We are a start-up that builds small packing cells for bakeries and dairies. Four cells are sold, and each needs a three-axis delta picker robot that hangs over a belt and moves wrapped food into trays.

1. Payload 3 kg, working diameter 1200 mm.
2. At least 350 mm of height over that whole circle. The tool flange never goes lower than 1350 mm below the mounting face.
3. Tool speed of 5 m/s in any direction, anywhere in that space.
4. Packs land within 1 mm of the taught point, whichever way the tool arrives.
5. Drives and upper arms stay inside a 1200 mm circle, between our roof beams. Rods and tool may swing wider.
6. The robot hangs from three flat pads on our frame. From the centre, one pad has M12 bolts at (-130, 160) and (-130, 70) mm; the others repeat it at 120°. Two pads have a 10 mm pin midway between their bolts. The frame is open for 220 mm over the middle, and its steel stays close around the bolts.
7. Grippers fit ISO 9409-1-50-4-M6. Their 25 mm vacuum hose comes down through the middle.
8. At most 45 kg with motors, for two fitters and a hand hoist.
9. We buy the servo motors to suit our 400 V three-phase cabinet; you specify them. The load must stay up when power fails.
10. 5 to 35 °C, wiped daily with a damp cloth and neutral cleaner. Nothing near the food may hold water.
11. Any arm, motor or gearbox can be changed from below with the robot hanging.
12. 40 robots a year. The first four are due four months after the order, and we expect to change details after them.
13. Cost at most €10,000 each, without motors and cabinet.

## Design

**Reach inside a 1200 mm circle**

Three shoulders each drive an arm, and a pair of parallel rods runs from each elbow to a platform that stays level. The brief pulls two ways: a 1200 mm working circle at 5 m/s, with the elbows between roof beams 1200 mm apart.

I first try arms that point outward. With the drives 140 mm from the centre and the elbows as far out as the beams allow, about 580 mm, the arm is 440 mm long. With 900 mm rods it reaches. At the side edge of the volume, 1000 mm down, one radian of shoulder moves the platform only 440 · sin 127.5° · 671/900 = 260 mm along the rod. A 40:1 gearbox on a 6000 rpm motor turns the shoulder at 900°/s, or 15.7 rad/s, so the tool gets 4.1 m/s. A faster ratio would mend that, but leaves less torque at the shoulder from the same motor.

Instead I let the arms cross beside the head like a pinwheel. Each drive axis passes 100 mm behind the centre, so a 608 mm arm ends with its elbow only 508 mm out. The worst place I find is near the side edge at the top: 609 · sin 60.8° · 680/900 = 402 mm per radian, or 6.3 m/s with the same gearbox. The elbow joints stay inside about 1060 mm.

The price is a smaller shoulder range. At 69° down the elbows stand above the platform's pivots (the elbow lies 3.1° lower than the arm, and 609 · cos 72.1° = 187 = 100 + 87), all rods hang parallel and the platform is free to swing. At 33° up a rod would meet the next hub. I set the range from 30° up to 60° down. The controller keeps the centre of the platform's pivots in a cylinder of 1200 mm, 650 to 1050 mm below the drive axes, which takes the shoulders from 28° up to 56° down.

**Shoulders that carry their load off to one side**

The rods pull in the arm's middle plane, 205 mm inward of the bracket's outer face. I buy a planetary hub gearbox whose case turns on two angular contact bearings and carries the arm directly. It has 8:1 and 5:1 stages and gives 100 Nm rated, 180 Nm peak. The motor I specify gives 2.3 Nm at 6000 rpm, which is 86 Nm at the shoulder after losses. Weight and payload ask at most 46 Nm by my estimate. The motor's 4 Nm brake holds 4 · 40 = 160 Nm, still below the gearbox's peak.

One bore of 64 mm through the bracket centres the gearbox from one side and the motor adapter from the other, because no coupling between the shafts gives. At the peak, a pair of rods pulls with 180 / 0.40 = 450 N. About 640 mm from the bracket's wall, that is up to 290 Nm while both rods pull alike. The weakest section of the 22 mm wall, beside the bore and screw holes, has 48 · 22²/6 = 3870 mm³, so it sees 75 MPa. That is under a third of the 275 MPa at which 6061-T6 yields. Uneven rods, the notches at the holes and fatigue aren't in this sum and have to be worked out before release.

**Twelve joints without play**

One arcminute at the shoulder is 0.18 mm at the elbow. I order the gearboxes in a reduced-backlash class, with one arcminute at most. Even so, I estimate that all three at that limit move the tool by 0.87 mm at the rim. That uses most of the 1 mm, so I allow the joints no play at all. Plain bushes would add 0.3 mm or more. Ball cups held by springs have no play, but the springs would have to outpull a rod's peak of about 530 N.

So each rod end gets a universal joint on ball bearings. A fork turns in two 10 x 22 x 6 flanged bearings in its lug. The rod's eye turns on a matched, preloaded pair of 6 x 13 x 5. Screws clamp the inner rings, so nothing slides up to about 570 N in a rod. A platform 600 mm to the side swings a rod by asin(600/900) = 42°; the rod end is scooped to allow 50°.

**Light arms without moulds**

A moulded carbon arm would suit the slanted shape, but it needs a mould before the first four robots and a new one after their changes. I use plain roll-wrapped tubes, cut to length, with machined ends bonded in. The arm tube is 65 x 61 mm. At 450 N and 584 mm it carries 263 Nm, which on 6050 mm³ is 43 MPa. Whether wrap and glue bear that for years isn't shown, and must be worked out before tubes are ordered. The arm tube weighs 335 g; the same tube in aluminium would weigh about 580 g. The rod tube is 18 x 16 mm. Counting only 70 GPa, it buckles at π² · 70,000 · 1936 / 900² = 1.65 kN, three times its peak load in work and twice the 820 N of a stall.

The spigots are 0.4 mm smaller than the tubes' bores. Glass beads in the epoxy and a 0.25 mm gap at each tube's end keep carbon off aluminium. Length and angle come from bonding jigs, so the machined ends need no keys. Each elbow cap has a mouth that lets air out while its tube is bonded. Left open, it would let in water that can stay behind the spigot, so a 3 mm aluminium plug is then glued into it, against a 2 mm ledge.

At 40 a year everything else is cut from stock too. Head plate, brackets, adapters, hubs, elbow caps and platform are 6061-T6; the small, harder-worked forks and rod ends are 7075-T6; nuts, pins and spacers are stainless 303. Castings would save chips but need patterns. The platform's pockets all open downward, and its throat runs through into the tool's 31.5 mm pilot, so water can drain and the hose passes. A gripper with a closed centre would dam the throat, so two slots between the tool's screws, 8 mm wide and 10 mm deep, run from the pilot out through the boss. They drain at the gripper's face, and over any centring spigot lower than 10 mm.

**Leads, assembly and service**

Each motor has a power lead and an encoder lead, which run to sockets on a 160 mm circle in the head plate, under the frame's opening. They never flex. The hose goes through a 70 mm hole in the plate and between the motors' plugs, which leave about 60 mm clear.

Gearbox, adapter and motor go onto each bracket, and the bracket onto the head plate with two dowels and five screws from above. That is done once, before the head is hung. Each arm then slides onto its gearbox and takes sixteen M4 screws from outside. A dowel fixes its angle, and an arm comes off while its drive stays. The motor comes off inward, then its adapter, which uncovers the gearbox's screws. The platform lies on a stand until its last rod is pinned. It must also stand there before a motor or an arm comes off, because either way one elbow loses its brake. A setting gauge between bracket and hub gives the encoder zero.

**Against the brief**

1. Payload and reach: the reach is met. The drives hold 3 kg with 86 Nm against an estimated 46 Nm; the full-speed load is to be tested.
2. Height: met, 400 mm. The flange's lowest point is 110 + 1050 + 68 = 1228 mm below the mounting face.
3. Speed: met, about 6.3 m/s at the worst place found. Acceleration is to be tested.
4. Placement: to be tested. The estimate of 0.87 mm leaves little for anything else, and the encoders can't see backlash. Approaching from one side would avoid most of it, but the brief allows any way. Flex, heat and calibration must be added to the estimate, and if the sum passes 1 mm, the gearboxes need less backlash.
5. Circle: met, about 1060 mm.
6. Frame: bolts, pins and opening are met. In work the elbow caps rise nearly 200 mm above the mounting face, beside the pads, so the clearance to the frame's steel has to be checked on the frame's drawing, which I must ask for, and is to be tested on the cell.
7. Tool flange and hose passage: met. The hose's life is to be tested.
8. Mass: met by estimate, about 40 kg with motors.
9. Supply and holding: met, 160 Nm of brake against an estimated 46 Nm.
10. Temperature: specified as 0 to 40 °C, which the makers of the bought pieces have to confirm. Wiping: not shown; the blackened steel screws of hubs and earth leads can rust and need a rustproof finish. Holding no water: missed. A plug closes each arm tube, and the platform's throat drains through its side slots even when the gripper's centre is closed. But the head plate's screw counterbores, its dowel holes, the backs of its lead sockets and the swing pins' key sockets open upward, and must be capped or filled.
11. Service from below: met by the layout.
12. Four months: not shown. No piece waits for a mould or pattern, but delivery times for gearboxes, bearings and tubes have to be asked for.
13. Cost: not costed. Stock material, plain tubes and bought gearboxes serve it, but only quotes can show whether €10,000 is enough.

Three more weak spots remain. The shoulders have no mechanical stop, so the controller must guard the volume in every mode, and the platform must stand on something before a brake is released by hand. Each shoulder needs fixed stops that catch the arm short of 33° up and 69° down. The upper one has only 3° to do so while the motor's rotor drives on through the gearbox, so whether gearbox, bracket and hub bear that blow at full speed has to be worked out. The model that follows doesn't have these stops, and it must not be released until it has them. Within the volume I estimate only 3.5 mm between rod ends and lugs. And if all three drives stall against an obstacle at the rim, I estimate 820 N in a rod, close to the 880 N static rating of its swing bearings. The fork's overhang can turn that into 820 · 53/32 = 1360 N on its outer bearing, over that one's static 1270 N. So the amplifiers' torque limit must come down, or the joint's bearings and pin screws must grow, before the first robot is built.

design.py (build123d, millimetres) builds the pieces and their assembly, and ends with product, the parts list, where each made piece names the folder of its shop programs. Its other words: bodies: what moves as one, the first standing still; joins: how the copies of a body hold; joints: a tree, each at 0 in the pose drawn; loops: pins that close a linkage; couples: gears, screws, belts and cables; cables: drawn only; order: each copy with the way it comes from, and how far; show: about six seconds of the product at work; stands: false if it is held, hung or bolted down; mounted: what a wall, door or bench holds; yearly: how many are made in a year; spec: the ratings, loads, sizes and flows of such a product; drives: what moves each axis; tools: tool points with their payload; tolerances: datums, sizes and fits that matter, by piece. Part 1 of 2:

FILE: design.py
"""Three-axis delta picker with crossed upper arms: 1200 mm working diameter, 3 kg.

An arm's frame has its origin in the middle of the head, level with the drive axes:
x points toward the elbow, y along the drive axis toward the hub, z up.
"""

from math import acos, atan2, cos, degrees, hypot, radians, sin, sqrt, tan

from build123d import *


# ---- Linkage
ARM_BEARINGS = (210, 330, 90)
AXIS_X = -100  # each drive axis passes behind the middle of the head
UPPER_ARM = 608
ELBOW_DROP = 32.5
ROD = 900
PAIR = 172
PLATFORM_R = 87
SHOULDER_RANGE = [-30, 60]  # positive is down; at -33 a rod would meet the next hub, and at 69 all rods would hang parallel
WORK_D, WORK_DEPTH = 1200, (650, 1050)  # the room of the platform's pivots, below the drive axes; it takes the shoulders from -28 to 56 and swings a rod by 42
ELBOW_X = AXIS_X + UPPER_ARM
ROD_LEAN = 90 - degrees(acos((ELBOW_X - PLATFORM_R) / ROD))
PLATFORM_Z = -ELBOW_DROP - ROD * cos(radians(ROD_LEAN))

# ---- Shop sizes
LEAD = 0.5  # lead-in of bores and spigots
FIT = 0.03  # play of a slip fit, added to the hole
DOWEL_PRESS = 0.02  # undersize of the reamer for a pressed pin
# Spigots are js8 and the tubes' bores within BORE_BAND either way: after anodising the glue line is 0.16 to 0.24, twice the epoxy's beads at the least
BOND, BORE_BAND = 0.4, 0.05  # on the diameter
BOND_END = 0.25  # glue between a tube's cut end and the shoulder, so that no fibre touches metal
PITCH = {4: 0.7, 5: 0.8, 6: 1.0, 12: 1.75}
CLEARANCE = {4: 4.5, 5: 5.5, 6: 6.6}
CAP_HEAD = {4: (7, 3), 5: (8.5, 4), 6: (10, 5)}  # ISO 4762: head, key
COUNTERBORE = {4: (7.5, 4.5), 5: (10, 5.5), 6: (11, 7)}

# ---- Bracket: origin on the drive axis, in the wall's outer face
WALL_Y = 205
WALL_T = 22
WALL_BACK, WALL_FRONT = -70, 65
WALL_TOP, WALL_BOTTOM = 92, -62
WALL_CORNER_R = 61
GUSSET_T, GUSSET_L = 15, 128
GUSSET_FOOT, GUSSET_ANGLE, GUSSET_R = 56, 50, 22
GUSSET_FILLET = 30
ADAPTER_ROOM, ADAPTER_ROOM_R = 1.5, 10.5  # the adapter's seat is sunk into that blend
GUSSET_HOLE = (-43, -36)  # y, z of the M5 for the transport lock
SERVICE_Z = 78
EARTH_X, STOP_X, GAUGE_X = 30, -16, -38
GAUGE_PIN, GAUGE_PIN_L, GAUGE_PIN_OUT = 8, 24, 10
BRACKET_SCREWS = [(52, -11), (7, -11), (-59, -11), (-62, -62), (-62, -116)]  # set once, before the head is hung; motor and gearbox come off from below
BRACKET_DOWELS = [(40, -11), (-62, -89)]
BRACKET_THREAD = 16
DOWEL, DOWEL_L, DOWEL_IN = 6, 20, 10
DOWEL_SLIP = DOWEL + FIT  # in the head plate and the gearbox
DOWEL_SLOT = 8  # the second dowel only sets the angle

# ---- Head plate: origin in the middle of its underside
PLATE_T = 18
PLATE_STEP = [(-170, 56), (-160, 36)]
PLATE_NOOK_Y, PLATE_NOOK_R, PLATE_STEP_R = 177, 8.5, 20
PLATE_OPENING = 70  # for the tool's hoses
CEILING_HOLES = [(-130, 160), (-130, 70)]  # M12; the cell's frame bears on the three lobes and leaves 220 open over the middle, for plugs and hoses
CEILING_PIN, CEILING_PIN_AT = 10, (-130, 115)
SOCKET_PCD, SOCKET_ANGLES = 160, (65, 100)  # power and encoder, under that opening and a finger's width apart
SOCKET_THREAD, SOCKET_PITCH = 20, 1.5
RATING_PLATE, RATING_AT = (53, 41), (129.5, 66)
AXIS_PLATE, AXIS_PLATE_AT = (16, 11), (14, 11.5)  # from the nook, above the underside
LABEL_T, LABEL_R = 0.5, 1

# ---- Motor adapter: origin in the face that lies on the bracket, z toward the gearbox
ADAPTER, ADAPTER_T, ADAPTER_CORNER = 100, 13, 14
ADAPTER_PILOT_L, ADAPTER_BORE = 4, 52
ADAPTER_PCD, ADAPTER_ANGLE = 96, -63
KEY_HOLE = 6  # reaches the clamp hub's screw

# ---- Servo motor, which the buyer adds: origin in its flange face, z along the shaft
MOTOR, MOTOR_L, MOTOR_FLANGE_T, MOTOR_CORNERS = 87, 180, 10, 114
MOTOR_PILOT, MOTOR_PILOT_L, MOTOR_PCD = 80, 3, 100  # IEC 60072 flange FF100
MOTOR_SHAFT, MOTOR_SHAFT_L = 19, 40
STATOR_D, STATOR_BORE, STATOR_Z, WINDING_L, AIR_GAP = 78, 46, (-86, -36), 10, 0.5
MOTOR_FRONT_BEARING, MOTOR_FRONT_Z = (20, 47, 14), -18
MOTOR_REAR_BEARING, MOTOR_REAR_Z = (15, 35, 11), -146
BRAKE_D, BRAKE_Z, BRAKE_DISC_Z = 70, (-132, -103), (-111, -107)
ENCODER_D, ENCODER_Z, ENCODER_DISC_Z, ENCODER_SHAFT = 50, (-174, -150), (-161, -159), 8
PLUG_X, PLUG_Y, PLUG_Z = 58, (13, -13), -148  # power, encoder
PLUG_D, PLUG_L, PLUG_THREAD, PLUG_GRIP = 22, 42, 17, 8
SOCKET_COLLAR, SOCKET_OUT, SOCKET_IN = 24, 10, 16
CABLE_D = (9, 6)  # power, encoder
CABLE_BENDS = [((-11, 108, 12), (0.8, 0.1, 0.6)), ((-28, 94, 36), (0.5, 0.1, 0.9))]  # a point and its direction in the arm's frame; radii over 3 diameters

# ---- Gearbox: origin in the face that lies on the bracket, z outward
GEAR_D, GEAR_FIXED_L, GEAR_L = 95, 23, 70
GEAR_PILOT, GEAR_PILOT_L, GEAR_PCD, GEAR_SCREWS, GEAR_THREAD = 64, 6, 80, 8, 12
PILOT_D = GEAR_PILOT - 0.02  # the middle of g6: gearbox and adapter centre in the bracket's one H7 bore
GEAR_DOWEL_ANGLE = 67.5  # on the screws' circle
GEAR_FLANGE_D, GEAR_FLANGE_Z = 116, (27, 35)
FIRST = dict(module=0.6, sun=15, planet=45, ring=105, z=(8, 17))
SECOND = dict(module=0.8, sun=18, planet=36, ring=90, z=(39, 52))
PLANETS, PLANET_PIN, NEEDLE_D = 3, 8, 11
CARRIER_D, CARRIER_Z = 52, (17.5, 23)
OUTPUT_BEARING, OUTPUT_BEARING_Z = (65, 85, 10), (28, 53)
OUTPUT_SEAL, OUTPUT_SEAL_Z = (70, 85, 3.5), 24
INPUT_BEARING, INPUT_BEARING_Z = (25, 37, 7), -1
INPUT_SEAL, INPUT_SEAL_Z = (25, 37, 4), -5.5
LIP_PRESS = 0.6
CLAMP_D, CLAMP_Z, CLAMP_SCREW_X, CLAMP_SLIT, CLAMP_SEAT = 44, (-31, -21), 14.5, 1.5, 7
CLAMP_SCREW_Z = sum(CLAMP_Z) / 2
RATIO = (1 + FIRST["ring"] / FIRST["sun"]) * SECOND["ring"] / SECOND["sun"]

# ---- Upper arm
TUBE_D, TUBE_BORE, TUBE_L, TUBE_SLANT = 65, 61, 545, 29  # the length is from shoulder to shoulder
TUBE_END_X = 464
SPIGOT_L, SPIGOT_BORE = 65, 54
SPIGOT_D = TUBE_BORE - BOND
TUBE_WAY = Vector(cos(radians(TUBE_SLANT)), -sin(radians(TUBE_SLANT)), 0)
TUBE_SIDE = Vector(sin(radians(TUBE_SLANT)), cos(radians(TUBE_SLANT)), 0)

# ---- Hub: origin on the drive axis, in its outer face
HUB_Y, HUB_D, HUB_T = 278, 124, 49
HUB_PCD, HUB_SCREWS = 106, 16  # M4 from outside, so an arm comes off while its drive stays
HUB_DOWEL, HUB_DOWEL_L, HUB_DOWEL_IN, HUB_DOWEL_AT = 5, 16, 8, (-HUB_PCD / 2, 0)  # the arm goes on at one angle only
HUB_DOWEL_SLOT = 6  # radial, in the gearbox's flange: the dowel sets the angle and leaves the centring to the bore
GAUGE_HOLE, GAUGE_HOLE_L, GAUGE_HOLE_AT = 5, 8, (59, 22)  # in the inner face; the setting gauge spans from the calibration pin to this hole when the arm is level
HUB_RECESS = GEAR_FLANGE_D + 1
HUB_RECESS_L = GEAR_FLANGE_Z[1] - (HUB_Y - HUB_T - WALL_Y)
HUB_TAPER, HUB_TAPER_END = 20.5, 95
HUB_STEP_X, HUB_STEP, HUB_FLAT_HALF, HUB_LAND = 59, 2, 28, 0.5
HUB_BEVEL, HUB_BEVEL_ANGLE = [(25, 57), (HUB_STEP_X, 38)], 30
HUB_INNER_FACET = (40, 20, -28)  # its corners: x on the flank, z on the inner face, y on the shoulder
HUB_CLIP_HOLES, HUB_CLIP_THREAD = [(22, 11), (22, -11)], 7  # M4 for a hose clip
HUB_COLLAR, HUB_CHAMFER = 3, 1  # the round band between facets and tube; the edge of the outer face
HUB_SOCKET = Vector(TUBE_END_X - AXIS_X, -HUB_Y, 0) - TUBE_WAY * TUBE_L
HUB_END = HUB_SOCKET - TUBE_WAY * HUB_COLLAR
COVER_D, COVER_T, COVER_PCD, COVER_ANGLE = 94.4, 3, 80, 45
SUNK_HEAD = 9  # ISO 10642 M4

# ---- Lugs of elbow cap and platform
LUG_R, LUG_IN, LUG_OUT = 14, 32, 66.5
FORK_BEARING, BEARING_FLANGE = (10, 22, 6), (25, 1.5)  # F6900, two in each lug; of its static 1270 N the drives' peak asks 840 N across and 310 N along
BEARING_SEAL = (18, 0.8)  # across, deep
LUG_BORE = FORK_BEARING[1] - 0.02  # N7, reamed through both lugs of a pair in one pass

# ---- Elbow cap: origin in the middle of the tube's end
CAP_LUG = (ELBOW_X - TUBE_END_X, -ELBOW_DROP)
CAP_HALF = TUBE_D / 2 * cos(radians(TUBE_SLANT))  # the tube's end, seen along x
CAP_CROWN_X, CAP_BACK_X, CAP_HEEL_Z = 27.5, 17, -8
CAP_HEEL_Y = 30  # the flat behind each leg cuts into the web's round, so the web ends blunt
CAP_FLANK_Z = -27  # the flank aims here, and runs out into a ledge over the bearing
CAP_LEDGE_Z, CAP_LEDGE_R = -19, 8.5
CAP_WEB_Z, CAP_WEB_R = -12, 6.5
CAP_BLEND = 2  # behind the inner leg
CAP_MOUTH, CAP_MOUTH_X, CAP_NOTCH_X = (20, 22), -12, 27
TUBE_PLUG_T, TUBE_PLUG_LEDGE, TUBE_PLUG_GAP = 3, 2, 0.2  # closes the mouth, flush with the room between the legs, so no water stays in front of it

# ---- Fork: origin where the swing pin crosses the pitch axis, z outward
FORK_D, FORK_BASE_Z, FORK_R = 24, -14.5, 9.5
FORK_SHOULDER, FORK_GAP = 13, 0.5
FORK_SLOT, FORK_SLOT_Z = 11, -13.5
SLOT_LEAD, SLOT_LEAD_ANGLE = 2, 30  # guides the eye in
FORK_SEAT_Z = LUG_OUT + BEARING_FLANGE[1] - PAIR / 2
# The screw clamps shoulder, inner rings, sleeve and nut. The outer bearing seats on its flange, the inner one on the sleeve:
# its flange stays 0.1 to 0.8 off the lug over all tolerances, so no clamp force goes through the balls
FLANGE_GAP = 0.5
FORK_CLAMP_Z = LUG_IN - FLANGE_GAP - BEARING_FLANGE[1] - PAIR / 2
FORK_END_Z = FORK_CLAMP_Z + 1
SLEEVE_BORE, SLEEVE_L = FORK_BEARING[0] + 0.1, FORK_SEAT_Z - FORK_CLAMP_Z - 2 * FORK_BEARING[2]
NUT_D, NUT_T, NUT_FLATS, NUT_FLATS_T = 13, 3, 11, 2
NUT_NECK, NUT_NECK_L, NUT_ROOM = 7.5, 3, 7.6  # it centres in the shank's end

# ---- Swing bearings: a matched pair of F686 in each eye, back to back. The pin's screw clamps shoulder, both inner rings and spacer against the fork's outer cheek,
# which closes the pair to its ground-in preload and leaves the joint no play.
# Of the pair's static 880 N a rod asks 78 N at rated torque in the middle, and 530 N at the drives' peak with the payload at the rim
SWING_BEARING, SWING_FLANGE, SWING_PRELOAD = (6, 13, 5), (15, 1.1), 25
SWING_PAIR = 2 * SWING_BEARING[2]
SPACER_D, SPACER_BORE, SPACER_L, SPACER_ROOM = 7.8, 6.2, 2, 7.9  # sunk into the cheek, it touches the inner ring only
SPACER_FLOOR = SWING_PAIR / 2 + SPACER_L

# ---- Swing pin: origin in its shoulder, z toward the fork's outer cheek
PIN, PIN_HEAD, PIN_HEAD_T, PIN_KEY, PIN_KEY_L = 8, 11, 2, 4, 2.5
PIN_PLAY, PIN_LEAD = 0.01, 0.3  # g6 in the inner rings and the reamed cheeks
PIN_GAP = 0.5  # the head stands clear of one cheek and the tip ends inside the other, so the cheeks aren't drawn together
PIN_L = FORK_R - SWING_PAIR / 2 + PIN_GAP
JOURNAL, JOURNAL_L, PIN_THREAD = SWING_BEARING[0], FORK_R + SWING_PAIR / 2 - PIN_GAP, 9  # M4
RELIEF_D, RELIEF_L = 5.6, 1  # for the grinding wheel

# ---- Rod end: origin in the eye, z along the rod, x along the pin
ROD_D, ROD_BORE, ROD_END_L = 18, 16, 40
EYE_T, NECK_L, NECK_FILLET = 7.5, 34, 4
EYE_BORE, EYE_LEAD = SWING_BEARING[1] - 0.01, 0.3  # fit M6: a light press, which adds little to the preload
EYE_SHIFT = (SWING_PAIR - EYE_T) / 2 - SWING_FLANGE[1]  # the first bearing seats on its flange and the second on the first, its own flange clear of the eye
EYE_OFF = 0.75  # the rim lies off centre: a rod turned the wrong way round stands on the fork's screw and can't be pinned
SCOOP_Y, SCOOP_R, SCOOP_END, SCOOP_OUT = 0.5, 7, 20, 39
ROD_SPIGOT_L, ROD_SPIGOT_BORE = 30, 12

# ---- Platform: origin on the tool axis, level with the pivots
BOSS_D, BOSS_TOP, TOOL_Z = 104, -38, -68
DISH_D, DISH_ANGLE, DISH_UNDER_ANGLE = 250, 24, 21
THROAT_D, THROAT_R, BOSS_ROOT_R = 40, 10, 0.8
THROAT_END = -50  # the throat runs into the tool's pilot, so it drains and can be wiped
LEG_UNDER_ANGLE, LEG_TAPER_X = 33, 71
VALLEY, VALLEY_R = 44.5, 8.5
NOTCH_X, NOTCH_R = 41.5, 22
TOOL_D, TOOL_PCD, TOOL_PILOT, TOOL_PIN, TOOL_THREAD = 63, 50, 31.5, 6, 10  # ISO 9409-1-50-4-M6
DRAIN, DRAIN_DEPTH, DRAIN_ANGLES = 8, 10, (180, 270)  # slots between the tool's screws, which empty the throat over a closed gripper
PLATFORM_WALL = 3.5  # round the pockets, which all open downward
ROOT_HOLE, ROOT_HOLE_AT, ROOT_HOLE_TOP = 16, (32, 24), -14
LEG_POCKET_R, LEG_POCKET_TOP = 6.5, -2.5

DOWN = (Align.CENTER, Align.CENTER, Align.MAX)
UP = (Align.CENTER, Align.CENTER, Align.MIN)
FAR = 400


# ---------------------------------------------------------------- features that recur
def polar(r, angle):
    return (r * cos(radians(angle)), r * sin(radians(angle)))


def circle_of(pcd, count, first=0):
    return [polar(pcd / 2, first + 360 * i / count) for i in range(count)]


def touching(point, centre, r, side):
    """Where a line from the point touches the circle."""
    dx, dy = point[0] - centre[0], point[1] - centre[1]
    x, y = polar(r, degrees(atan2(dy, dx) + side * acos(r / hypot(dx, dy))))
    return (centre[0] + x, centre[1] + y)


def near(vertices, *points):
    return [v for v in vertices if any(hypot(v.X - x, v.Y - y) < 0.01 for x, y in points)]


def hole(d, depth):
    Cylinder(d / 2, depth, align=DOWN, mode=Mode.SUBTRACT)


def seat(d, depth, lead=LEAD):
    """A bore with its lead-in."""
    hole(d, depth)
    Cone(d / 2, d / 2 + lead, lead, align=DOWN, mode=Mode.SUBTRACT)


def tapped(d, depth):
    """A blind thread, drilled three pitches deeper."""
    hole(d, depth)
    hole(d - PITCH[d], depth + 3 * PITCH[d])


def counterbored(d, depth):
    hole(CLEARANCE[d], depth)
    hole(*COUNTERBORE[d])


def lathe_section(points):
    """Half a section through the z axis, as (radius, z)."""
    with BuildSketch(Plane.XZ) as section:
        with BuildLine():
            Polyline(*points, close=True)
        make_face()
    return section.sketch


def ring_section(bore, d, z0, z1):
    return lathe_section([(bore / 2, z0), (d / 2, z0), (d / 2, z1), (bore / 2, z1)])


def spigot_section(d, bore, length):
    return lathe_section([(bore / 2, 0), (d / 2, 0), (d / 2, length - LEAD), (d / 2 - LEAD, length), (bore / 2, length)])


def lug_faces(x, z):
    """The outer faces of a pair of lugs."""
    return [Plane((x, s * LUG_OUT, z), x_dir=(1, 0, 0), z_dir=(0, s, 0)) for s in (1, -1)]


def lug_bore():
    seat(LUG_BORE, LUG_OUT - LUG_IN + 1)
    with Locations((0, 0, LUG_IN - LUG_OUT)):
        Cone(LUG_BORE / 2 + LEAD, LUG_BORE / 2, LEAD, align=UP, mode=Mode.SUBTRACT)


# ---------------------------------------------------------------- head
def turned_by(angle, points):
    return [tuple(Vector(p).rotate(Axis.Z, angle))[:2] for p in points]


def all_round(points):
    return [p for angle in (0, 120, 240) for p in turned_by(angle, points)]


def on_plate(points):
    return all_round([(AXIS_X + x, WALL_Y + y) for x, y in points])


PLATE_NOOK = (AXIS_X + WALL_FRONT, PLATE_NOOK_Y)
CEILING_PINS = all_round([CEILING_PIN_AT])[:2]
SOCKET_AT = [polar(SOCKET_PCD / 2, angle) for angle in SOCKET_ANGLES]


def plate_outline():
    with BuildSketch() as outline:
        Polygon(*all_round([PLATE_NOOK, (PLATE_NOOK[0], WALL_Y), (AXIS_X + WALL_BACK, WALL_Y), *PLATE_STEP]), align=None)
        fillet(near(outline.vertices(), *all_round([PLATE_NOOK])), PLATE_NOOK_R)
        fillet(near(outline.vertices(), *all_round(PLATE_STEP)), PLATE_STEP_R)
    return outline.sketch


def dowel_slots():
    """Each points at its bracket's first dowel."""
    (x0, y0), (x1, y1) = BRACKET_DOWELS
    with BuildSketch() as slot:
        with Locations((AXIS_X + x1, WALL_Y + y1)):
            SlotOverall(DOWEL_SLOT, DOWEL_SLIP, rotation=degrees(atan2(y0 - y1, x0 - x1)))
    return [Rot(0, 0, angle) * slot.sketch for angle in (0, 120, 240)]


def make_head_plate():
    with BuildPart() as plate:
        extrude(plate_outline(), PLATE_T)
        with Locations((0, 0, PLATE_T)):
            seat(PLATE_OPENING, PLATE_T)
            with Locations(*on_plate(BRACKET_SCREWS)):
                counterbored(6, PLATE_T)
            with Locations(*all_round(CEILING_HOLES)):
                hole(12, PLATE_T)
            with Locations(*all_round(SOCKET_AT)):
                hole(SOCKET_THREAD, PLATE_T)
            with Locations(*CEILING_PINS):
                seat(CEILING_PIN, PLATE_T)
        with Locations(*[Plane(at, z_dir=(0, 0, -1)) for at in on_plate(BRACKET_DOWELS[:1])]):
            seat(DOWEL_SLIP, PLATE_T)
        for slot in dowel_slots():
            extrude(slot, PLATE_T, mode=Mode.SUBTRACT)
            extrude(offset(slot, LEAD, mode=Mode.PRIVATE), LEAD, taper=45, mode=Mode.SUBTRACT)
    return plate.part


WALL_OUTSIDE = Plane((0, 0, 0), x_dir=(1, 0, 0), z_dir=(0, 1, 0))
WALL_INSIDE = Plane((0, -WALL_T, 0), x_dir=(1, 0, 0), z_dir=(0, -1, 0))
GUSSET_OUTSIDE = Plane((WALL_BACK, 0, 0), x_dir=(0, -1, 0), z_dir=(-1, 0, 0))
GEAR_DOWEL_AT = polar(GEAR_PCD / 2, GEAR_DOWEL_ANGLE)


def wall_outline():
    """Seen from inside the head."""
    with BuildSketch() as outline:
        Polygon((WALL_BACK, WALL_BOTTOM), (WALL_FRONT, WALL_BOTTOM), (WALL_FRONT, WALL_TOP), (WALL_BACK, WALL_TOP), align=None)
        fillet(near(outline.vertices(), (WALL_FRONT, WALL_BOTTOM)), WALL_CORNER_R)
    return outline.sketch


def gusset_outline():
    """Seen from outside the head."""
    knee = (GUSSET_L, WALL_BOTTOM + (GUSSET_L - GUSSET_FOOT) * tan(radians(GUSSET_ANGLE)))
    with BuildSketch() as outline:
        Polygon((0, WALL_BOTTOM), (GUSSET_FOOT, WALL_BOTTOM), knee, (GUSSET_L, WALL_TOP), (0, WALL_TOP), align=None)
        fillet(near(outline.vertices(), (GUSSET_FOOT, WALL_BOTTOM), knee), GUSSET_R)
    return outline.sketch


def adapter_outline(room=0):
    with BuildSketch() as outline:
        Rectangle(ADAPTER + 2 * room, ADAPTER + 2 * room)
        chamfer(outline.vertices(), ADAPTER_CORNER + 2 * room * (1 - sqrt(0.5)))
        if room:
            fillet(outline.vertices(), ADAPTER_ROOM_R)
    return outline.sketch


def make_bracket():
    with BuildPart() as bracket:
        extrude(WALL_INSIDE * wall_outline(), -WALL_T)
        extrude(GUSSET_OUTSIDE * gusset_outline(), -GUSSET_T - GUSSET_FILLET)
        with BuildSketch(), Locations((WALL_BACK + GUSSET_T, -WALL_T)):
            RectangleRounded(FAR, FAR, GUSSET_FILLET, align=(Align.MIN, Align.MAX))
        extrude(amount=FAR, both=True, mode=Mode.SUBTRACT)
        extrude(WALL_INSIDE * adapter_outline(ADAPTER_ROOM), GUSSET_FILLET, mode=Mode.SUBTRACT)
        with Locations(WALL_INSIDE):
            seat(GEAR_PILOT, WALL_T)
            with Locations(*circle_of(GEAR_PCD, GEAR_SCREWS)):
                counterbored(6, WALL_T)
            with Locations(*circle_of(ADAPTER_PCD, 4, -ADAPTER_ANGLE)):
                hole(5, WALL_T)
        with Locations(WALL_OUTSIDE):
            seat(GEAR_PILOT, WALL_T)
            with Locations((EARTH_X, -SERVICE_Z), (STOP_X, -SERVICE_Z)):
                hole(6, WALL_T)
            with Locations((GAUGE_X, -SERVICE_Z)):
                seat(GAUGE_PIN - DOWEL_PRESS, GAUGE_PIN_L - GAUGE_PIN_OUT + 2)
            with Locations(GEAR_DOWEL_AT):
                seat(DOWEL - DOWEL_PRESS, DOWEL_IN + 2)
        with Locations(GUSSET_OUTSIDE), Locations((-GUSSET_HOLE[0], GUSSET_HOLE[1])):
            hole(5, GUSSET_T + 3)
        with Locations((0, 0, WALL_TOP)):
            with Locations(*BRACKET_SCREWS):
                tapped(6, BRACKET_THREAD)
            with Locations(*BRACKET_DOWELS):
                seat(DOWEL - DOWEL_PRESS, DOWEL_IN + 2)
    return bracket.part


ADAPTER_MOTOR_FACE = Plane((0, 0, -ADAPTER_T), x_dir=(1, 0, 0), z_dir=(0, 0, -1))
ADAPTER_KEY_FACE = Plane((CLAMP_SCREW_X, ADAPTER / 2, WALL_T + CLAMP_SCREW_Z), x_dir=(1, 0, 0), z_dir=(0, 1, 0))


def make_motor_adapter():
    with BuildPart() as adapter:
        extrude(adapter_outline(), -ADAPTER_T)
        revolve(spigot_section(PILOT_D, 0, ADAPTER_PILOT_L))
        Cylinder(ADAPTER_BORE / 2, FAR, mode=Mode.SUBTRACT)
        with Locations(ADAPTER_MOTOR_FACE):
            seat(MOTOR_PILOT, MOTOR_PILOT_L + 0.5)
            with Locations(*circle_of(MOTOR_PCD, 4, 45)):
                hole(6, ADAPTER_T)
            with Locations(*circle_of(ADAPTER_PCD, 4, -ADAPTER_ANGLE)):
                counterbored(5, ADAPTER_T)
        with Locations(ADAPTER_KEY_FACE):
            hole(KEY_HOLE, ADAPTER / 2)
    return adapter.part


def make_label(size):
    with BuildPart() as label:
        with BuildSketch():
            RectangleRounded(*size, LABEL_R)
        extrude(amount=LABEL_T)
    return label.part


def make_rating_plate():
    return make_label(RATING_PLATE)


def make_axis_plate():
    return make_label(AXIS_PLATE)


# ---------------------------------------------------------------- upper arm
HUB_INSIDE = Plane((0, -HUB_T, 0), x_dir=(1, 0, 0), z_dir=(0, -1, 0))
HUB_OUTSIDE = Plane((0, 0, 0), x_dir=(1, 0, 0), z_dir=(0, 1, 0))
HUB_SHOULDER = Plane(HUB_SOCKET, x_dir=TUBE_SIDE, z_dir=TUBE_WAY)
HUB_HOLES = circle_of(HUB_PCD, HUB_SCREWS, 180 / HUB_SCREWS)


def hub_flank(x):
    """Half the hub's height where it tapers toward the tube."""
    return HUB_D / 2 / cos(radians(HUB_TAPER)) - x * tan(radians(HUB_TAPER))


def hub_outline():
    x, z = polar(HUB_D / 2, 90 - HUB_TAPER)
    neck = hub_flank(HUB_TAPER_END)
    with BuildSketch() as outline:
        with BuildLine():
            ThreePointArc((x, z), (-HUB_D / 2, 0), (x, -z))
            Polyline((x, -z), (HUB_TAPER_END, -neck), (HUB_TAPER_END + TUBE_D, -neck), (HUB_TAPER_END + TUBE_D, neck), (HUB_TAPER_END, neck), (x, z))
        make_face()
    return outline.sketch


def hub_facet(angle):
    """A flat that rises from the step in the hub's face to the collar's rim, at that angle round the rim; x points to the tube."""
    out = TUBE_SIDE * cos(radians(angle)) + Vector(0, 0, sin(radians(angle)))
    rim = HUB_END + out * (TUBE_D / 2 + HUB_LAND)
    start = Vector(HUB_STEP_X, -HUB_STEP, HUB_FLAT_HALF * ((angle > 0) - (angle < 0)))
    normal = TUBE_WAY.cross(out).cross(rim - start).normalized()
    along = normal.cross(Vector(0, 0, 1))
    return Plane(start, x_dir=along, z_dir=normal)


def hub_inner_corners(side):
    """The facet that takes off the inner corner beside the tube, above (1) or below (-1)."""
    x, z, y = HUB_INNER_FACET
    shoulder = lambda y: HUB_END.X + (y - HUB_END.Y) * tan(radians(TUBE_SLANT))
    return [Vector(x, -HUB_T, side * hub_flank(x)), Vector(shoulder(-HUB_T), -HUB_T, side * z), Vector(shoulder(y), y, side * hub_flank(shoulder(y)))]


def hub_inner_facet(side):
    a, b, c = hub_inner_corners(side)
    return Plane(b, x_dir=c - b, z_dir=(b - a).cross(c - a) * side)


def hub_bevel(side):
    """The bevel along the face's edge, above (1) or below (-1); x points to the tube."""
    a, b = (Vector(x, 0, side * z) for x, z in HUB_BEVEL)
    out = (b - a).cross(Vector(0, side, 0)).normalized()
    return Plane(b, x_dir=b - a, z_dir=out * cos(radians(HUB_BEVEL_ANGLE)) + Vector(0, sin(radians(HUB_BEVEL_ANGLE)), 0))


def make_hub():
    ahead, behind = (Align.MIN, Align.CENTER, Align.MIN), (Align.MAX, Align.CENTER, Align.MIN)
    with BuildPart() as hub:
        extrude(HUB_INSIDE * hub_outline(), -HUB_T - TUBE_D)
        split(bisect_by=HUB_SHOULDER.offset(-HUB_COLLAR), keep=Keep.BOTTOM)
        with Locations(HUB_OUTSIDE), Locations((HUB_STEP_X + 1, 0)):
            Box(FAR, FAR, FAR, align=behind, mode=Mode.SUBTRACT)
        chamfer(hub.edges().filter_by(GeomType.CIRCLE).sort_by(Axis.Y)[-1], HUB_CHAMFER)
        with Locations(*[hub_facet(angle) for angle in (0, 45, -45)]):
            Box(FAR, FAR, FAR, align=ahead, mode=Mode.SUBTRACT)
        with Locations(hub_bevel(1), hub_bevel(-1)), Locations((2, 0)):
            Box(FAR, FAR, FAR, align=behind, mode=Mode.SUBTRACT)
        for side in (1, -1):
            split(bisect_by=hub_inner_facet(side), keep=Keep.BOTTOM)
        with Locations(hub_facet(0)), Locations(*HUB_CLIP_HOLES):
            tapped(4, HUB_CLIP_THREAD)
        with Locations(HUB_SHOULDER):
            Cylinder(TUBE_D / 2, HUB_COLLAR, align=DOWN)
        revolve(HUB_SHOULDER * spigot_section(SPIGOT_D, SPIGOT_BORE, SPIGOT_L), Axis(HUB_SOCKET, TUBE_WAY))
        with Locations(HUB_INSIDE):
            hole(HUB_RECESS, HUB_RECESS_L)
            with Locations((0, 0, -HUB_RECESS_L)):
                seat(GEAR_D, HUB_T)
                with Locations(HUB_DOWEL_AT):
                    seat(HUB_DOWEL - DOWEL_PRESS, HUB_DOWEL_IN + 2)
            with Locations(GAUGE_HOLE_AT):
                seat(GAUGE_HOLE, GAUGE_HOLE_L)
        with Locations(HUB_OUTSIDE), Locations(*HUB_HOLES):
            counterbored(4, HUB_T)
    return hub.part


COVER_HOLES = circle_of(COVER_PCD, 2, COVER_ANGLE)


def make_hub_cover():
    with BuildPart() as cover:
        Cylinder(COVER_D / 2, COVER_T, align=UP)
        with Locations((0, 0, COVER_T)), Locations(*COVER_HOLES):
            CounterSinkHole(CLEARANCE[4] / 2, SUNK_HEAD / 2, counter_sink_angle=90)
    return cover.part


CAP_SHOULDER = Plane((0, 0, 0), x_dir=-TUBE_SIDE, z_dir=-TUBE_WAY)
CAP_SIDE = Plane((0, 0, 0), x_dir=(1, 0, 0), z_dir=(0, -1, 0))


def oval_touching(point, a, b, side):
    x, y = touching((point[0] / a, point[1] / b), (0, 0), 1, side)
    return (a * x, b * y)


def both_sides(half):
    return [*half, *[(-y, z) for y, z in half[::-1]]]


def cap_front_outline():
    """Seen along x: the tube's end, and two legs that spread to the lugs."""
    web, flank, foot = (LUG_IN, CAP_WEB_Z), (LUG_OUT, CAP_FLANK_Z), CAP_LUG[1] - LUG_R - 1
    low, high = oval_touching(web, CAP_HALF, TUBE_D / 2, -1), oval_touching(flank, CAP_HALF, TUBE_D / 2, 1)
    knee = (high[0] + (flank[0] - high[0]) * (CAP_LEDGE_Z - high[1]) / (flank[1] - high[1]), CAP_LEDGE_Z)
    with BuildSketch() as outline:
        Polygon(*both_sides([low, web, (LUG_IN, foot), (LUG_OUT, foot), (LUG_OUT, CAP_LEDGE_Z), knee, high]), align=None)
        fillet(near(outline.vertices(), *both_sides([knee])), CAP_LEDGE_R)
        fillet(near(outline.vertices(), *both_sides([web])), CAP_WEB_R)
        Ellipse(CAP_HALF, TUBE_D / 2)
    return outline.sketch


CAP_CROWN = (CAP_CROWN_X, TUBE_D / 2)
CAP_NOSE = touching(CAP_CROWN, CAP_LUG, LUG_R, -1)
CAP_HEEL = touching((CAP_BACK_X, CAP_HEEL_Z), CAP_LUG, LUG_R, 1)


def cap_side_outline():
    """Seen along y: the sloping front, a lug, and the heel of its leg."""
    above = Vector(CAP_CROWN) + (Vector(CAP_CROWN) - Vector(CAP_NOSE)) / 20
    behind = Vector(CAP_HEEL) + (Vector(CAP_BACK_X, CAP_HEEL_Z) - Vector(CAP_HEEL)) * 2
    with BuildSketch() as outline:
        with BuildLine():
            Polyline(CAP_NOSE, above, (behind.X, above.Y), behind, CAP_HEEL)
            ThreePointArc(CAP_HEEL, (CAP_LUG[0], CAP_LUG[1] - LUG_R), CAP_NOSE)
        make_face()
    return outline.sketch


def cap_notch_outline():
    """Seen along x: the mouth of the hollow, which widens into the room between the legs."""
    y, z = oval_touching((LUG_IN, CAP_LUG[1] + LUG_R), *CAP_MOUTH, 1)
    with BuildSketch() as outline:
        Ellipse(*CAP_MOUTH)
        Polygon(*both_sides([(LUG_IN, -TUBE_D), (LUG_IN, CAP_LUG[1] + LUG_R), (y, z)]), align=None)
        fillet(near(outline.vertices(), *both_sides([(LUG_IN, CAP_LUG[1] + LUG_R)])), 2 * CAP_WEB_R)
    return outline.sketch


def make_elbow_cap():
    lug_back = CAP_LUG[0] - LUG_R
    crease = (lug_back, lug_back / tan(radians(TUBE_SLANT)))
    with BuildPart() as cap:
        extrude(Plane.YZ * cap_front_outline(), TUBE_D, both=True)
        split(bisect_by=Plane((CAP_NOSE[0], 0, CAP_NOSE[1]), z_dir=(CAP_NOSE[0] - CAP_LUG[0], 0, CAP_NOSE[1] - CAP_LUG[1])), keep=Keep.BOTTOM)
        with BuildPart(mode=Mode.SUBTRACT):
            with Locations(*lug_faces(*CAP_LUG)):
                Box(FAR, FAR, 2 * (LUG_OUT - CAP_HEEL_Y))
            extrude(CAP_SIDE * cap_side_outline(), FAR, both=True, mode=Mode.SUBTRACT)
        with BuildPart(mode=Mode.SUBTRACT) as behind_leg:
            with BuildSketch(Plane.YZ.offset(CAP_BACK_X)):
                Rectangle(FAR, FAR, align=(Align.MAX, Align.CENTER))
                Ellipse(CAP_HALF, TUBE_D / 2, mode=Mode.SUBTRACT)
            extrude(amount=-FAR)
            fillet(behind_leg.edges().filter_by(GeomType.ELLIPSE).group_by(Axis.X)[-1], CAP_BLEND)
        with BuildSketch():
            Polygon((-crease[0], -crease[1]), crease, (lug_back, FAR), (-FAR, FAR), (-FAR, -crease[1]), align=None)
        extrude(amount=FAR, both=True, mode=Mode.SUBTRACT)
        extrude(Plane.YZ.offset(CAP_NOTCH_X) * cap_notch_outline(), TUBE_D, mode=Mode.SUBTRACT)
        for x, ledge in ((CAP_NOTCH_X - TUBE_PLUG_T, 0), (CAP_MOUTH_X, TUBE_PLUG_LEDGE)):
            with BuildSketch(Plane.YZ.offset(x)):
                Ellipse(CAP_MOUTH[0] - ledge, CAP_MOUTH[1] - ledge)
            extrude(amount=TUBE_D, mode=Mode.SUBTRACT)
        revolve(CAP_SHOULDER * spigot_section(SPIGOT_D, SPIGOT_BORE, SPIGOT_L), Axis((0, 0, 0), TUBE_WAY))
        with Locations(*lug_faces(*CAP_LUG)):
            lug_bore()
    return cap.part


def make_tube_plug():
    """In the elbow cap's frame; it is glued in after the tube is bonded, so that air can leave until then."""
    with BuildPart() as tube_plug:
        with BuildSketch(Plane.YZ.offset(CAP_NOTCH_X - TUBE_PLUG_T)):
            Ellipse(CAP_MOUTH[0] - TUBE_PLUG_GAP, CAP_MOUTH[1] - TUBE_PLUG_GAP)
        extrude(amount=TUBE_PLUG_T)
    return tube_plug.part


# ---------------------------------------------------------------- rod joints
def fork_section():
    shank, collar = FORK_BEARING[0] / 2, FORK_SEAT_Z + FORK_GAP
    return [(0, FORK_END_Z), (shank - LEAD, FORK_END_Z), (shank, FORK_END_Z + LEAD), (shank, FORK_SEAT_Z), (FORK_SHOULDER / 2, FORK_SEAT_Z),
            (FORK_SHOULDER / 2, collar), (FORK_D / 2, collar), (FORK_D / 2, FORK_R), (0, FORK_R)]


def cheek_outline():
    """Seen along the pin."""
    with BuildSketch() as outline:
        Circle(FORK_R)
        Rectangle(2 * FORK_R, -FORK_BASE_Z, align=(Align.CENTER, Align.MAX))
    return outline.sketch


def cheek_faces(half):
    return [Plane((s * half, 0, 0), x_dir=(0, s, 0), z_dir=(s, 0, 0)) for s in (1, -1)]


def make_fork():
    with BuildPart() as fork:
        revolve(lathe_section(fork_section()))
        with BuildPart(mode=Mode.SUBTRACT):
            with Locations((0, 0, FORK_BASE_Z)):
                Box(FAR, FAR, FAR, align=UP)
            extrude(Plane.YZ * cheek_outline(), FORK_R, both=True, mode=Mode.SUBTRACT)
        with Locations((0, 0, FORK_SLOT_Z)):
            Box(FORK_SLOT, FAR, FAR, align=UP, mode=Mode.SUBTRACT)
        with BuildSketch(Plane.XZ), Locations((0, FORK_R)):
            Trapezoid(FORK_SLOT + 2 * SLOT_LEAD * tan(radians(SLOT_LEAD_ANGLE)), SLOT_LEAD, 90 - SLOT_LEAD_ANGLE, rotation=180, align=(Align.CENTER, Align.MIN))
        extrude(amount=FORK_R, both=True, mode=Mode.SUBTRACT)
        outer, inner = cheek_faces(FORK_R)
        with Locations(inner):
            seat(PIN, FORK_R)
        with Locations(outer):
            hole(JOURNAL, FORK_R)
        with Locations(cheek_faces(SPACER_FLOOR)[0]):
            hole(SPACER_ROOM, SPACER_L)
        with Locations(Plane((0, 0, FORK_END_Z), z_dir=(0, 0, -1))):
            hole(CLEARANCE[5], -FORK_END_Z)
            hole(NUT_ROOM, NUT_NECK_L)
    return fork.part


def make_fork_sleeve():
    with BuildPart() as sleeve:
        revolve(ring_section(SLEEVE_BORE, FORK_SHOULDER, 0, SLEEVE_L))
    return sleeve.part


def nut_section():
    """From the face that bears on the inner ring."""
    neck = NUT_NECK / 2
    return [(0, NUT_NECK_L), (neck - LEAD, NUT_NECK_L), (neck, NUT_NECK_L - LEAD), (neck, 0), (NUT_D / 2, 0), (NUT_D / 2, -NUT_T), (0, -NUT_T)]


def make_fork_nut():
    with BuildPart() as nut:
        revolve(lathe_section(nut_section()))
        with Locations((0, 0, NUT_FLATS_T - NUT_T)), PolarLocations(NUT_FLATS / 2, 2):
            Box(NUT_D, NUT_D, NUT_T, align=(Align.MIN, Align.CENTER, Align.MAX), mode=Mode.SUBTRACT)
        with Locations((0, 0, NUT_NECK_L)):
            hole(5, NUT_NECK_L + NUT_T)
    return nut.part


PIN_BACK = -PIN_L - PIN_HEAD_T


def pin_section():
    r, journal, head = (PIN - PIN_PLAY) / 2, (JOURNAL - PIN_PLAY) / 2, PIN_HEAD / 2
    return [(0, JOURNAL_L), (journal - PIN_LEAD, JOURNAL_L), (journal, JOURNAL_L - PIN_LEAD), (journal, RELIEF_L), (RELIEF_D / 2, RELIEF_L), (RELIEF_D / 2, 0),
            (r - PIN_LEAD, 0), (r, -PIN_LEAD), (r, -PIN_L), (head, -PIN_L), (head, PIN_BACK + LEAD), (head - LEAD, PIN_BACK), (0, PIN_BACK)]


def make_swing_pin():
    with BuildPart() as pin:
        revolve(lathe_section(pin_section()))
        fillet(pin.edges().filter_by(GeomType.CIRCLE).filter_by_position(Axis.Z, -PIN_L - 0.1, -PIN_L + 0.1).sort_by(SortBy.RADIUS)[0], PIN_LEAD)
        with Locations((0, 0, JOURNAL_L)):
            tapped(4, PIN_THREAD)
        with Locations(Plane((0, 0, PIN_BACK), z_dir=(0, 0, -1))):
            hole(PIN_KEY + 0.1, PIN_KEY_L + 1)
        with BuildSketch(Plane.XY.offset(PIN_BACK)):
            RegularPolygon(PIN_KEY / 2, 6, major_radius=False)
        extrude(amount=PIN_KEY_L, mode=Mode.SUBTRACT)
    return pin.part


def make_swing_spacer():
    """From the face that bears on the inner ring."""
    with BuildPart() as spacer:
        revolve(ring_section(SPACER_BORE, SPACER_D, 0, SPACER_L))
        chamfer(spacer.edges().filter_by(GeomType.CIRCLE).group_by(SortBy.RADIUS)[-1], PIN_LEAD)
    return spacer.part


def eye_outline():
    """Seen along the pin: the neck is scooped on the side of the lug, so that the rod swings 50 degrees."""
    r, rim, middle = ROD_D / 2, ROD_D / 2 - EYE_OFF, Vector(EYE_OFF, 0)
    centre = Vector(SCOOP_Y - SCOOP_R, sqrt((rim + SCOOP_R) ** 2 - (SCOOP_Y - SCOOP_R - EYE_OFF) ** 2))
    meet = middle + (centre - middle).normalized() * rim
    with BuildSketch() as outline:
        with BuildLine():
            ThreePointArc(meet, (EYE_OFF, -rim), (r, 0))
            Polyline((r, 0), (r + 1, 0), (r + 1, FAR), (-r - 1, FAR), (-r - 1, SCOOP_OUT + 1), (SCOOP_Y, SCOOP_END), (SCOOP_Y, centre.Y))
            RadiusArc((SCOOP_Y, centre.Y), meet, SCOOP_R)
        make_face()
        fillet(near(outline.vertices(), (SCOOP_Y, SCOOP_END)), SCOOP_R)
    return outline.sketch


def make_rod_end():
    with BuildPart() as end:
        with Locations((0, 0, ROD_END_L)):
            Cylinder(ROD_D / 2, ROD_END_L + ROD_D, align=DOWN)
        extrude(Plane.YZ * eye_outline(), ROD_D, both=True, mode=Mode.INTERSECT)
        with BuildSketch(Plane.XZ):
            with Locations(*[(s * (EYE_T / 2 + ROD_D / 2), NECK_L) for s in (1, -1)]):
                RectangleRounded(ROD_D, FAR, NECK_FILLET, align=(Align.CENTER, Align.MAX))
        extrude(amount=ROD_D, both=True, mode=Mode.SUBTRACT)
        revolve(Pos(0, 0, ROD_END_L) * spigot_section(ROD_BORE - BOND, ROD_SPIGOT_BORE, ROD_SPIGOT_L))
        with Locations(*cheek_faces(EYE_T / 2)):
            seat(EYE_BORE, EYE_T, EYE_LEAD)
    return end.part


# ---------------------------------------------------------------- platform
LEG_FRAMES = [Rot(0, 0, angle) for angle in (0, 120, 240)]
LEG_UNDER = Vector(PLATFORM_R, 0) + Vector(polar(LUG_R, LEG_UNDER_ANGLE - 90))
TOOL_FACE = Plane((0, 0, TOOL_Z), x_dir=(1, 0, 0), z_dir=(0, 0, -1))
TOOL_HOLES = circle_of(TOOL_PCD, 4, 45)
ROOT_HOLES = all_round([(ROOT_HOLE_AT[0], side * ROOT_HOLE_AT[1]) for side in (1, -1)])
BOSS_GROOVE, BOSS_GROOVE_TOP = (TOOL_D, BOSS_D - 2 * PLATFORM_WALL), BOSS_TOP - PLATFORM_WALL


def platform_outline():
    """Three legs, each notched between its two lugs."""
    tip, valley = PLATFORM_R + LUG_R + 1, polar(VALLEY, 60)
    half = [(NOTCH_X, LUG_IN), (tip, LUG_IN), (tip, LUG_OUT), (LEG_TAPER_X, LUG_OUT)]
    with BuildSketch() as outline:
        Polygon(*all_round([*[(x, -y) for x, y in half[::-1]], *half, valley]), align=None)
        fillet(near(outline.vertices(), *all_round([valley])), VALLEY_R)
        fillet(near(outline.vertices(), *all_round([(NOTCH_X, LUG_IN), (NOTCH_X, -LUG_IN)])), NOTCH_R)
    return outline.sketch


def leg_pockets():
    """One behind each lug, a wall away from notch, flank and bore."""
    valley = Vector(polar(VALLEY, 60))
    flank = (Vector(LEG_TAPER_X, LUG_OUT) - valley).normalized()
    start = valley + flank.rotate(Axis.Z, -90) * PLATFORM_WALL
    x, y = PLATFORM_R - FORK_BEARING[1] / 2 - PLATFORM_WALL, LUG_IN + PLATFORM_WALL
    with BuildSketch() as pocket:
        Polygon(start + flank * ((y - start.Y) / flank.Y), (x, y), start + flank * ((x - start.X) / flank.X), align=None)
        fillet(pocket.vertices(), LEG_POCKET_R)
    return [frame * side for frame in LEG_FRAMES for side in (pocket.sketch, mirror(pocket.sketch, Plane.XZ, mode=Mode.PRIVATE))]


def lug_waste():
    """Seen along a pitch axis: what is cut from a leg to round its end."""
    top, foot = (PLATFORM_R, LUG_R), (LEG_UNDER.X - (LEG_UNDER.Y - BOSS_TOP) / tan(radians(LEG_UNDER_ANGLE)), BOSS_TOP)
    with BuildSketch() as waste:
        with BuildLine():
            ThreePointArc(LEG_UNDER, (PLATFORM_R + LUG_R, 0), top)
            Polyline(top, (PLATFORM_R, 2 * LUG_R), (DISH_D / 2, 2 * LUG_R), (DISH_D / 2, BOSS_TOP), foot, LEG_UNDER)
        make_face()
    return waste.sketch


# The turned dish as (radius, z): outside from the tool face up, inside from the top down
DISH_OUTSIDE = [(BOSS_D / 2 - 1, TOOL_Z), (BOSS_D / 2, TOOL_Z + 1), (BOSS_D / 2, BOSS_TOP), (DISH_D / 2, BOSS_TOP + (DISH_D - BOSS_D) / 2 * tan(radians(DISH_UNDER_ANGLE))), (DISH_D / 2, LUG_R)]
DISH_INSIDE = [(PLATFORM_R, LUG_R), (THROAT_D / 2, LUG_R - (PLATFORM_R - THROAT_D / 2) * tan(radians(DISH_ANGLE))), (THROAT_D / 2, THROAT_END), (TOOL_PILOT / 2, THROAT_END - (THROAT_D - TOOL_PILOT) / 2)]


def make_platform():
    with BuildPart() as platform:
        with BuildSketch(Plane.XZ) as section:
            with BuildLine():
                Polyline((TOOL_PILOT / 2, TOOL_Z + LEAD), (TOOL_PILOT / 2 + LEAD, TOOL_Z), *DISH_OUTSIDE, *DISH_INSIDE, close=True)
            make_face()
            fillet(near(section.vertices(), DISH_INSIDE[1]), THROAT_R)
            fillet(near(section.vertices(), DISH_OUTSIDE[2]), BOSS_ROOT_R)
        revolve()
        with BuildSketch(Plane.XY.offset(BOSS_TOP)):
            Circle(DISH_D)
            add(platform_outline(), mode=Mode.SUBTRACT)
        extrude(amount=FAR, mode=Mode.SUBTRACT)
        for frame in LEG_FRAMES:
            extrude(frame * Plane.XZ.location * lug_waste(), LUG_OUT + 1, both=True, mode=Mode.SUBTRACT)
            with Locations(*[frame * face.location for face in lug_faces(PLATFORM_R, 0)]):
                lug_bore()
        revolve(ring_section(*BOSS_GROOVE, TOOL_Z, BOSS_GROOVE_TOP), mode=Mode.SUBTRACT)
        with Locations((0, 0, ROOT_HOLE_TOP)), Locations(*ROOT_HOLES):
            hole(ROOT_HOLE, ROOT_HOLE_TOP - TOOL_Z)
        for pocket in leg_pockets():
            extrude(Pos(0, 0, LEG_POCKET_TOP) * pocket, LEG_POCKET_TOP - TOOL_Z, dir=(0, 0, -1), mode=Mode.SUBTRACT)
        with Locations(TOOL_FACE):
            with Locations(*TOOL_HOLES):
                tapped(6, TOOL_THREAD)
            with Locations((TOOL_PCD / 2, 0)):
                seat(TOOL_PIN, TOOL_THREAD)
        with Locations(*[Pos(0, 0, TOOL_Z) * Rot(0, 0, angle) for angle in DRAIN_ANGLES]):
            Box(BOSS_D / 2 + 1, DRAIN, DRAIN_DEPTH, align=(Align.MIN, Align.CENTER, Align.MIN), mode=Mode.SUBTRACT)
    return platform.part


# ---------------------------------------------------------------- bought: standard parts
def make_ring(bore, d, z0, z1):
    with BuildPart() as ring:
        revolve(ring_section(bore, d, z0, z1))
    return ring.part


def make_cap_screw(d, length):
    head, key = CAP_HEAD[d]
    with BuildPart() as screw:
        revolve(lathe_section([(0, -length), (0.38 * d, -length), (d / 2, 0.12 * d - length), (d / 2, 0), (head / 2, 0), (head / 2, 0.9 * d), (0.45 * head, d), (0, d)]))
        with BuildSketch(Plane.XY.offset(d)):
            RegularPolygon(key / 2, 6, major_radius=False)
        extrude(amount=-0.55 * d, mode=Mode.SUBTRACT)
    return screw.part


def make_cover_screw():
    with BuildPart() as screw:
        revolve(lathe_section([(0, -8), (1.6, -8), (2, -7.6), (2, -2.48), (4.48, 0), (0, 0)]))
        with BuildSketch():
            RegularPolygon(1.25, 6, major_radius=False)
        extrude(amount=-1.8, mode=Mode.SUBTRACT)
    return screw.part


def make_pin_screw():
    """ISO 7380 M4 x 8 with a captive ISO 7093 washer, drawn as one."""
    with BuildPart() as screw:
        with BuildSketch(Plane.XZ):
            with BuildLine():
                Polyline((1.8, 3.2), (0, 3.2), (0, -7), (1.5, -7), (2, -6.5), (2, 0), (6, 0), (6, 1), (3.8, 1), (3.8, 1.3))
                RadiusArc((3.8, 1.3), (1.8, 3.2), -4.5)
            make_face()
        revolve()
        with BuildSketch(Plane.XY.offset(3.2)):
            RegularPolygon(1.25, 6, major_radius=False)
        extrude(amount=-1.6, mode=Mode.SUBTRACT)
    return screw.part


def make_dowel(d, length):
    with BuildPart() as dowel:
        Cylinder(d / 2, length, align=UP)
        chamfer(dowel.edges().filter_by(GeomType.CIRCLE), d / 10)
    return dowel.part


# A ball bearing is drawn as its two rings, without balls, cage and hidden seals
def race(size):
    """The diameter over a ball bearing's inner ring."""
    return size[0] + 0.32 * (size[1] - size[0])


def make_inner_ring(size):
    return make_ring(size[0], race(size), 0, size[2])

def make_outer_ring(size, flange=None, seal=None):
    with BuildPart() as ring:
        revolve(ring_section(race(size) + 0.1, size[1], 0, size[2]))
        if flange:
            revolve(ring_section(size[1], flange[0], 0, flange[1]))
        if seal:
            revolve(ring_section(0, seal[0], 0, seal[1]), mode=Mode.SUBTRACT)
    return ring.part


# ---------------------------------------------------------------- bought: planetary hub gearbox, inside
# Teeth and needle cages are drawn with more play than the unit is ordered with
def gear_outline(module, teeth, turn=0.0, inside=False):
    """Involute teeth of 20 degrees, the first on the x axis; inside: the room in a ring gear."""
    pitch = module * teeth / 2
    base = pitch * cos(radians(20))
    root, tip = pitch - module * (0.85 if inside else 1.25), pitch + module * (1.25 if inside else 0.95)
    involute = lambda r: degrees(tan(acos(base / r)) - acos(base / r))
    half = lambda r: 90 / teeth + degrees((0.02 if inside else -0.02) / pitch) + involute(pitch) - involute(max(r, base))
    low = max(root, base)
    edges = []
    for i in range(teeth):
        at = lambda r, side, step=0: polar(r, turn + 360 * (i + step) / teeth + side * half(r))
        for side in (-1, 1):
            edges.append(Edge.make_three_point_arc(at(low, side), at((low + tip) / 2, side), at(tip, side)))
            if low > root:
                edges.append(Edge.make_line(at(root, side), at(low, side)))
        edges += [Edge.make_line(at(tip, -1), at(tip, 1)), Edge.make_line(at(root, 1), at(root, -1, 1))]
    return Face(Wire(edges))


def teeth_of(stage, wheel, more=0.0):
    """That wheel's outline at the foot of its stage, turned so that it meshes, and its width."""
    teeth, odd = stage[wheel], stage["planet"] % 2
    turn = 0 if wheel == "sun" or odd else 180 / teeth
    z0, z1 = stage["z"]
    return Pos(0, 0, z0 - more) * gear_outline(stage["module"], teeth, turn, wheel == "ring"), z1 - z0 + 2 * more


def orbit(stage):
    return stage["module"] * (stage["sun"] + stage["planet"]) / 2


def make_gear_housing():
    bore, _, width = OUTPUT_BEARING
    nut = OUTPUT_BEARING_Z[1] + width
    room = FIRST["module"] * (FIRST["ring"] + 3) / 2
    z0, z1 = FIRST["z"]
    with BuildPart() as housing:
        revolve(lathe_section([
            (INPUT_BEARING[1] / 2, -GEAR_PILOT_L), (PILOT_D / 2, -GEAR_PILOT_L), (PILOT_D / 2, 0), (GEAR_D / 2, 0), (GEAR_D / 2, GEAR_FIXED_L),
            (OUTPUT_SEAL[0] / 2, GEAR_FIXED_L), (OUTPUT_SEAL[0] / 2, OUTPUT_BEARING_Z[0]), (bore / 2, OUTPUT_BEARING_Z[0]), (bore / 2, nut), (bore / 2 + 3, nut),
            (bore / 2 + 3, nut + 3), (0, nut + 3), (0, SECOND["z"][1] + 1), (9, SECOND["z"][1] + 1), (9, CARRIER_Z[1] + 1), (CARRIER_D / 2 + 1, CARRIER_Z[1] + 1),
            (CARRIER_D / 2 + 1, z1 + 0.5), (room, z1 + 0.5), (room, z1), (0, z1), (0, z0), (room, z0), (room, z0 - 1), (INPUT_BEARING[1] / 2, z0 - 1)]))
        extrude(*teeth_of(FIRST, "ring", 0.2), mode=Mode.SUBTRACT)
        with Locations((0, 0, SECOND["z"][0] - 0.2)), PolarLocations(orbit(SECOND), PLANETS):
            height = SECOND["z"][1] - SECOND["z"][0] + 0.4
            Cylinder(SECOND["module"] * (SECOND["planet"] + 4) / 2, height, align=UP, mode=Mode.SUBTRACT)
            Cylinder(PLANET_PIN / 2, height, align=UP)
        with Locations(Plane.YX), Locations(*circle_of(GEAR_PCD, GEAR_SCREWS)):
            hole(6, GEAR_THREAD)
        with Locations(GEAR_DOWEL_AT):
            Cylinder(DOWEL_SLIP / 2, GEAR_THREAD, align=UP, mode=Mode.SUBTRACT)
    return housing.part


def make_gear_case():
    _, seat_d, width = OUTPUT_BEARING
    r, (f0, f1), (b0, b1) = (GEAR_D - FIT) / 2, GEAR_FLANGE_Z, OUTPUT_BEARING_Z
    start, end = GEAR_FIXED_L + 1, b1 + width
    with BuildPart() as case:
        revolve(lathe_section([
            (seat_d / 2, start), (r, start), (r, f0), (GEAR_FLANGE_D / 2, f0), (GEAR_FLANGE_D / 2, f1), (r, f1), (r, GEAR_L - LEAD), (r - LEAD, GEAR_L), (0, GEAR_L),
            (0, end + 4), (36.5, end + 4), (36.5, end), (seat_d / 2, end), (seat_d / 2, b1), (0, b1), (0, b0 + width), (seat_d / 2, b0 + width)]))
        extrude(*teeth_of(SECOND, "ring", 1.5), mode=Mode.SUBTRACT)
        with Locations((0, 0, f1)), Locations(*HUB_HOLES):
            hole(4, f1 - f0)
        with BuildSketch(Plane.XY.offset(f1)), Locations(HUB_DOWEL_AT):
            SlotOverall(HUB_DOWEL_SLOT, HUB_DOWEL + FIT)
        extrude(amount=f0 - f1, mode=Mode.SUBTRACT)
        with BuildSketch(Plane.XY.offset(f1)), Locations(HUB_DOWEL_AT):
            SlotOverall(HUB_DOWEL_SLOT + 2 * LEAD, HUB_DOWEL + FIT + 2 * LEAD)
        extrude(amount=-LEAD, taper=45, mode=Mode.SUBTRACT)
        with Locations((0, 0, GEAR_L)), Locations(*COVER_HOLES):
            hole(4, 6)
    return case.part


def make_input_shaft():
    depth = MOTOR_SHAFT_L - WALL_T - ADAPTER_T + 1
    with BuildPart() as shaft:
        revolve(lathe_section([(MOTOR_SHAFT / 2, CLAMP_Z[0]), (CLAMP_D / 2, CLAMP_Z[0]), (CLAMP_D / 2, CLAMP_Z[1]), (INPUT_BEARING[0] / 2, CLAMP_Z[1]),
                               (INPUT_BEARING[0] / 2, depth + 1.5), (0, depth + 1.5), (0, depth), (MOTOR_SHAFT / 2, depth)]))
        with Locations((0, 0, depth)):
            Cylinder(3.5, FIRST["z"][0] - depth, align=UP)
        extrude(*teeth_of(FIRST, "sun"))
        with Locations((0, 0, CLAMP_Z[0])):
            Box(CLAMP_D, CLAMP_SLIT, 2 * (CLAMP_Z[1] - CLAMP_Z[0]), align=(Align.MIN, Align.CENTER, Align.MIN), mode=Mode.SUBTRACT)
        with Locations(CLAMP_SCREW):
            Cylinder(4.5, CLAMP_D, align=UP, mode=Mode.SUBTRACT)
            hole(CLEARANCE[5], CLAMP_SEAT)
            hole(5, CLAMP_D)
    return shaft.part


CLAMP_SCREW = Plane((CLAMP_SCREW_X, CLAMP_SEAT, CLAMP_SCREW_Z), x_dir=(1, 0, 0), z_dir=(0, 1, 0)).location


def make_planet_carrier():
    with BuildPart() as carrier:
        revolve(lathe_section([(0, CARRIER_Z[0]), (CARRIER_D / 2, CARRIER_Z[0]), (CARRIER_D / 2, CARRIER_Z[1]), (6, CARRIER_Z[1]), (6, SECOND["z"][0]), (0, SECOND["z"][0])]))
        extrude(*teeth_of(SECOND, "sun"))
        with Locations((0, 0, CARRIER_Z[0])), PolarLocations(orbit(FIRST), PLANETS):
            Cylinder(PLANET_PIN / 2, CARRIER_Z[0] - FIRST["z"][0], align=DOWN)
    return carrier.part


def make_planet(stage):
    with BuildPart() as planet:
        extrude(*teeth_of(stage, "planet"))
        Cylinder(NEEDLE_D / 2, FAR, mode=Mode.SUBTRACT)
    return planet.part


def make_needle_cage(stage):
    return make_ring(PLANET_PIN + FIT, NEEDLE_D, *stage["z"])


def make_seal(size):
    bore, d, width = size
    with BuildPart() as seal:
        revolve(lathe_section([(bore / 2 - LIP_PRESS, width), (bore / 2 - LIP_PRESS, width - 1), (bore / 2 + 1.5, 0), (d / 2, 0), (d / 2, width), (d / 2 - 1.5, width), (d / 2 - 1.5, 1.2), (bore / 2 + 2, 1.2)]))
    return seal.part
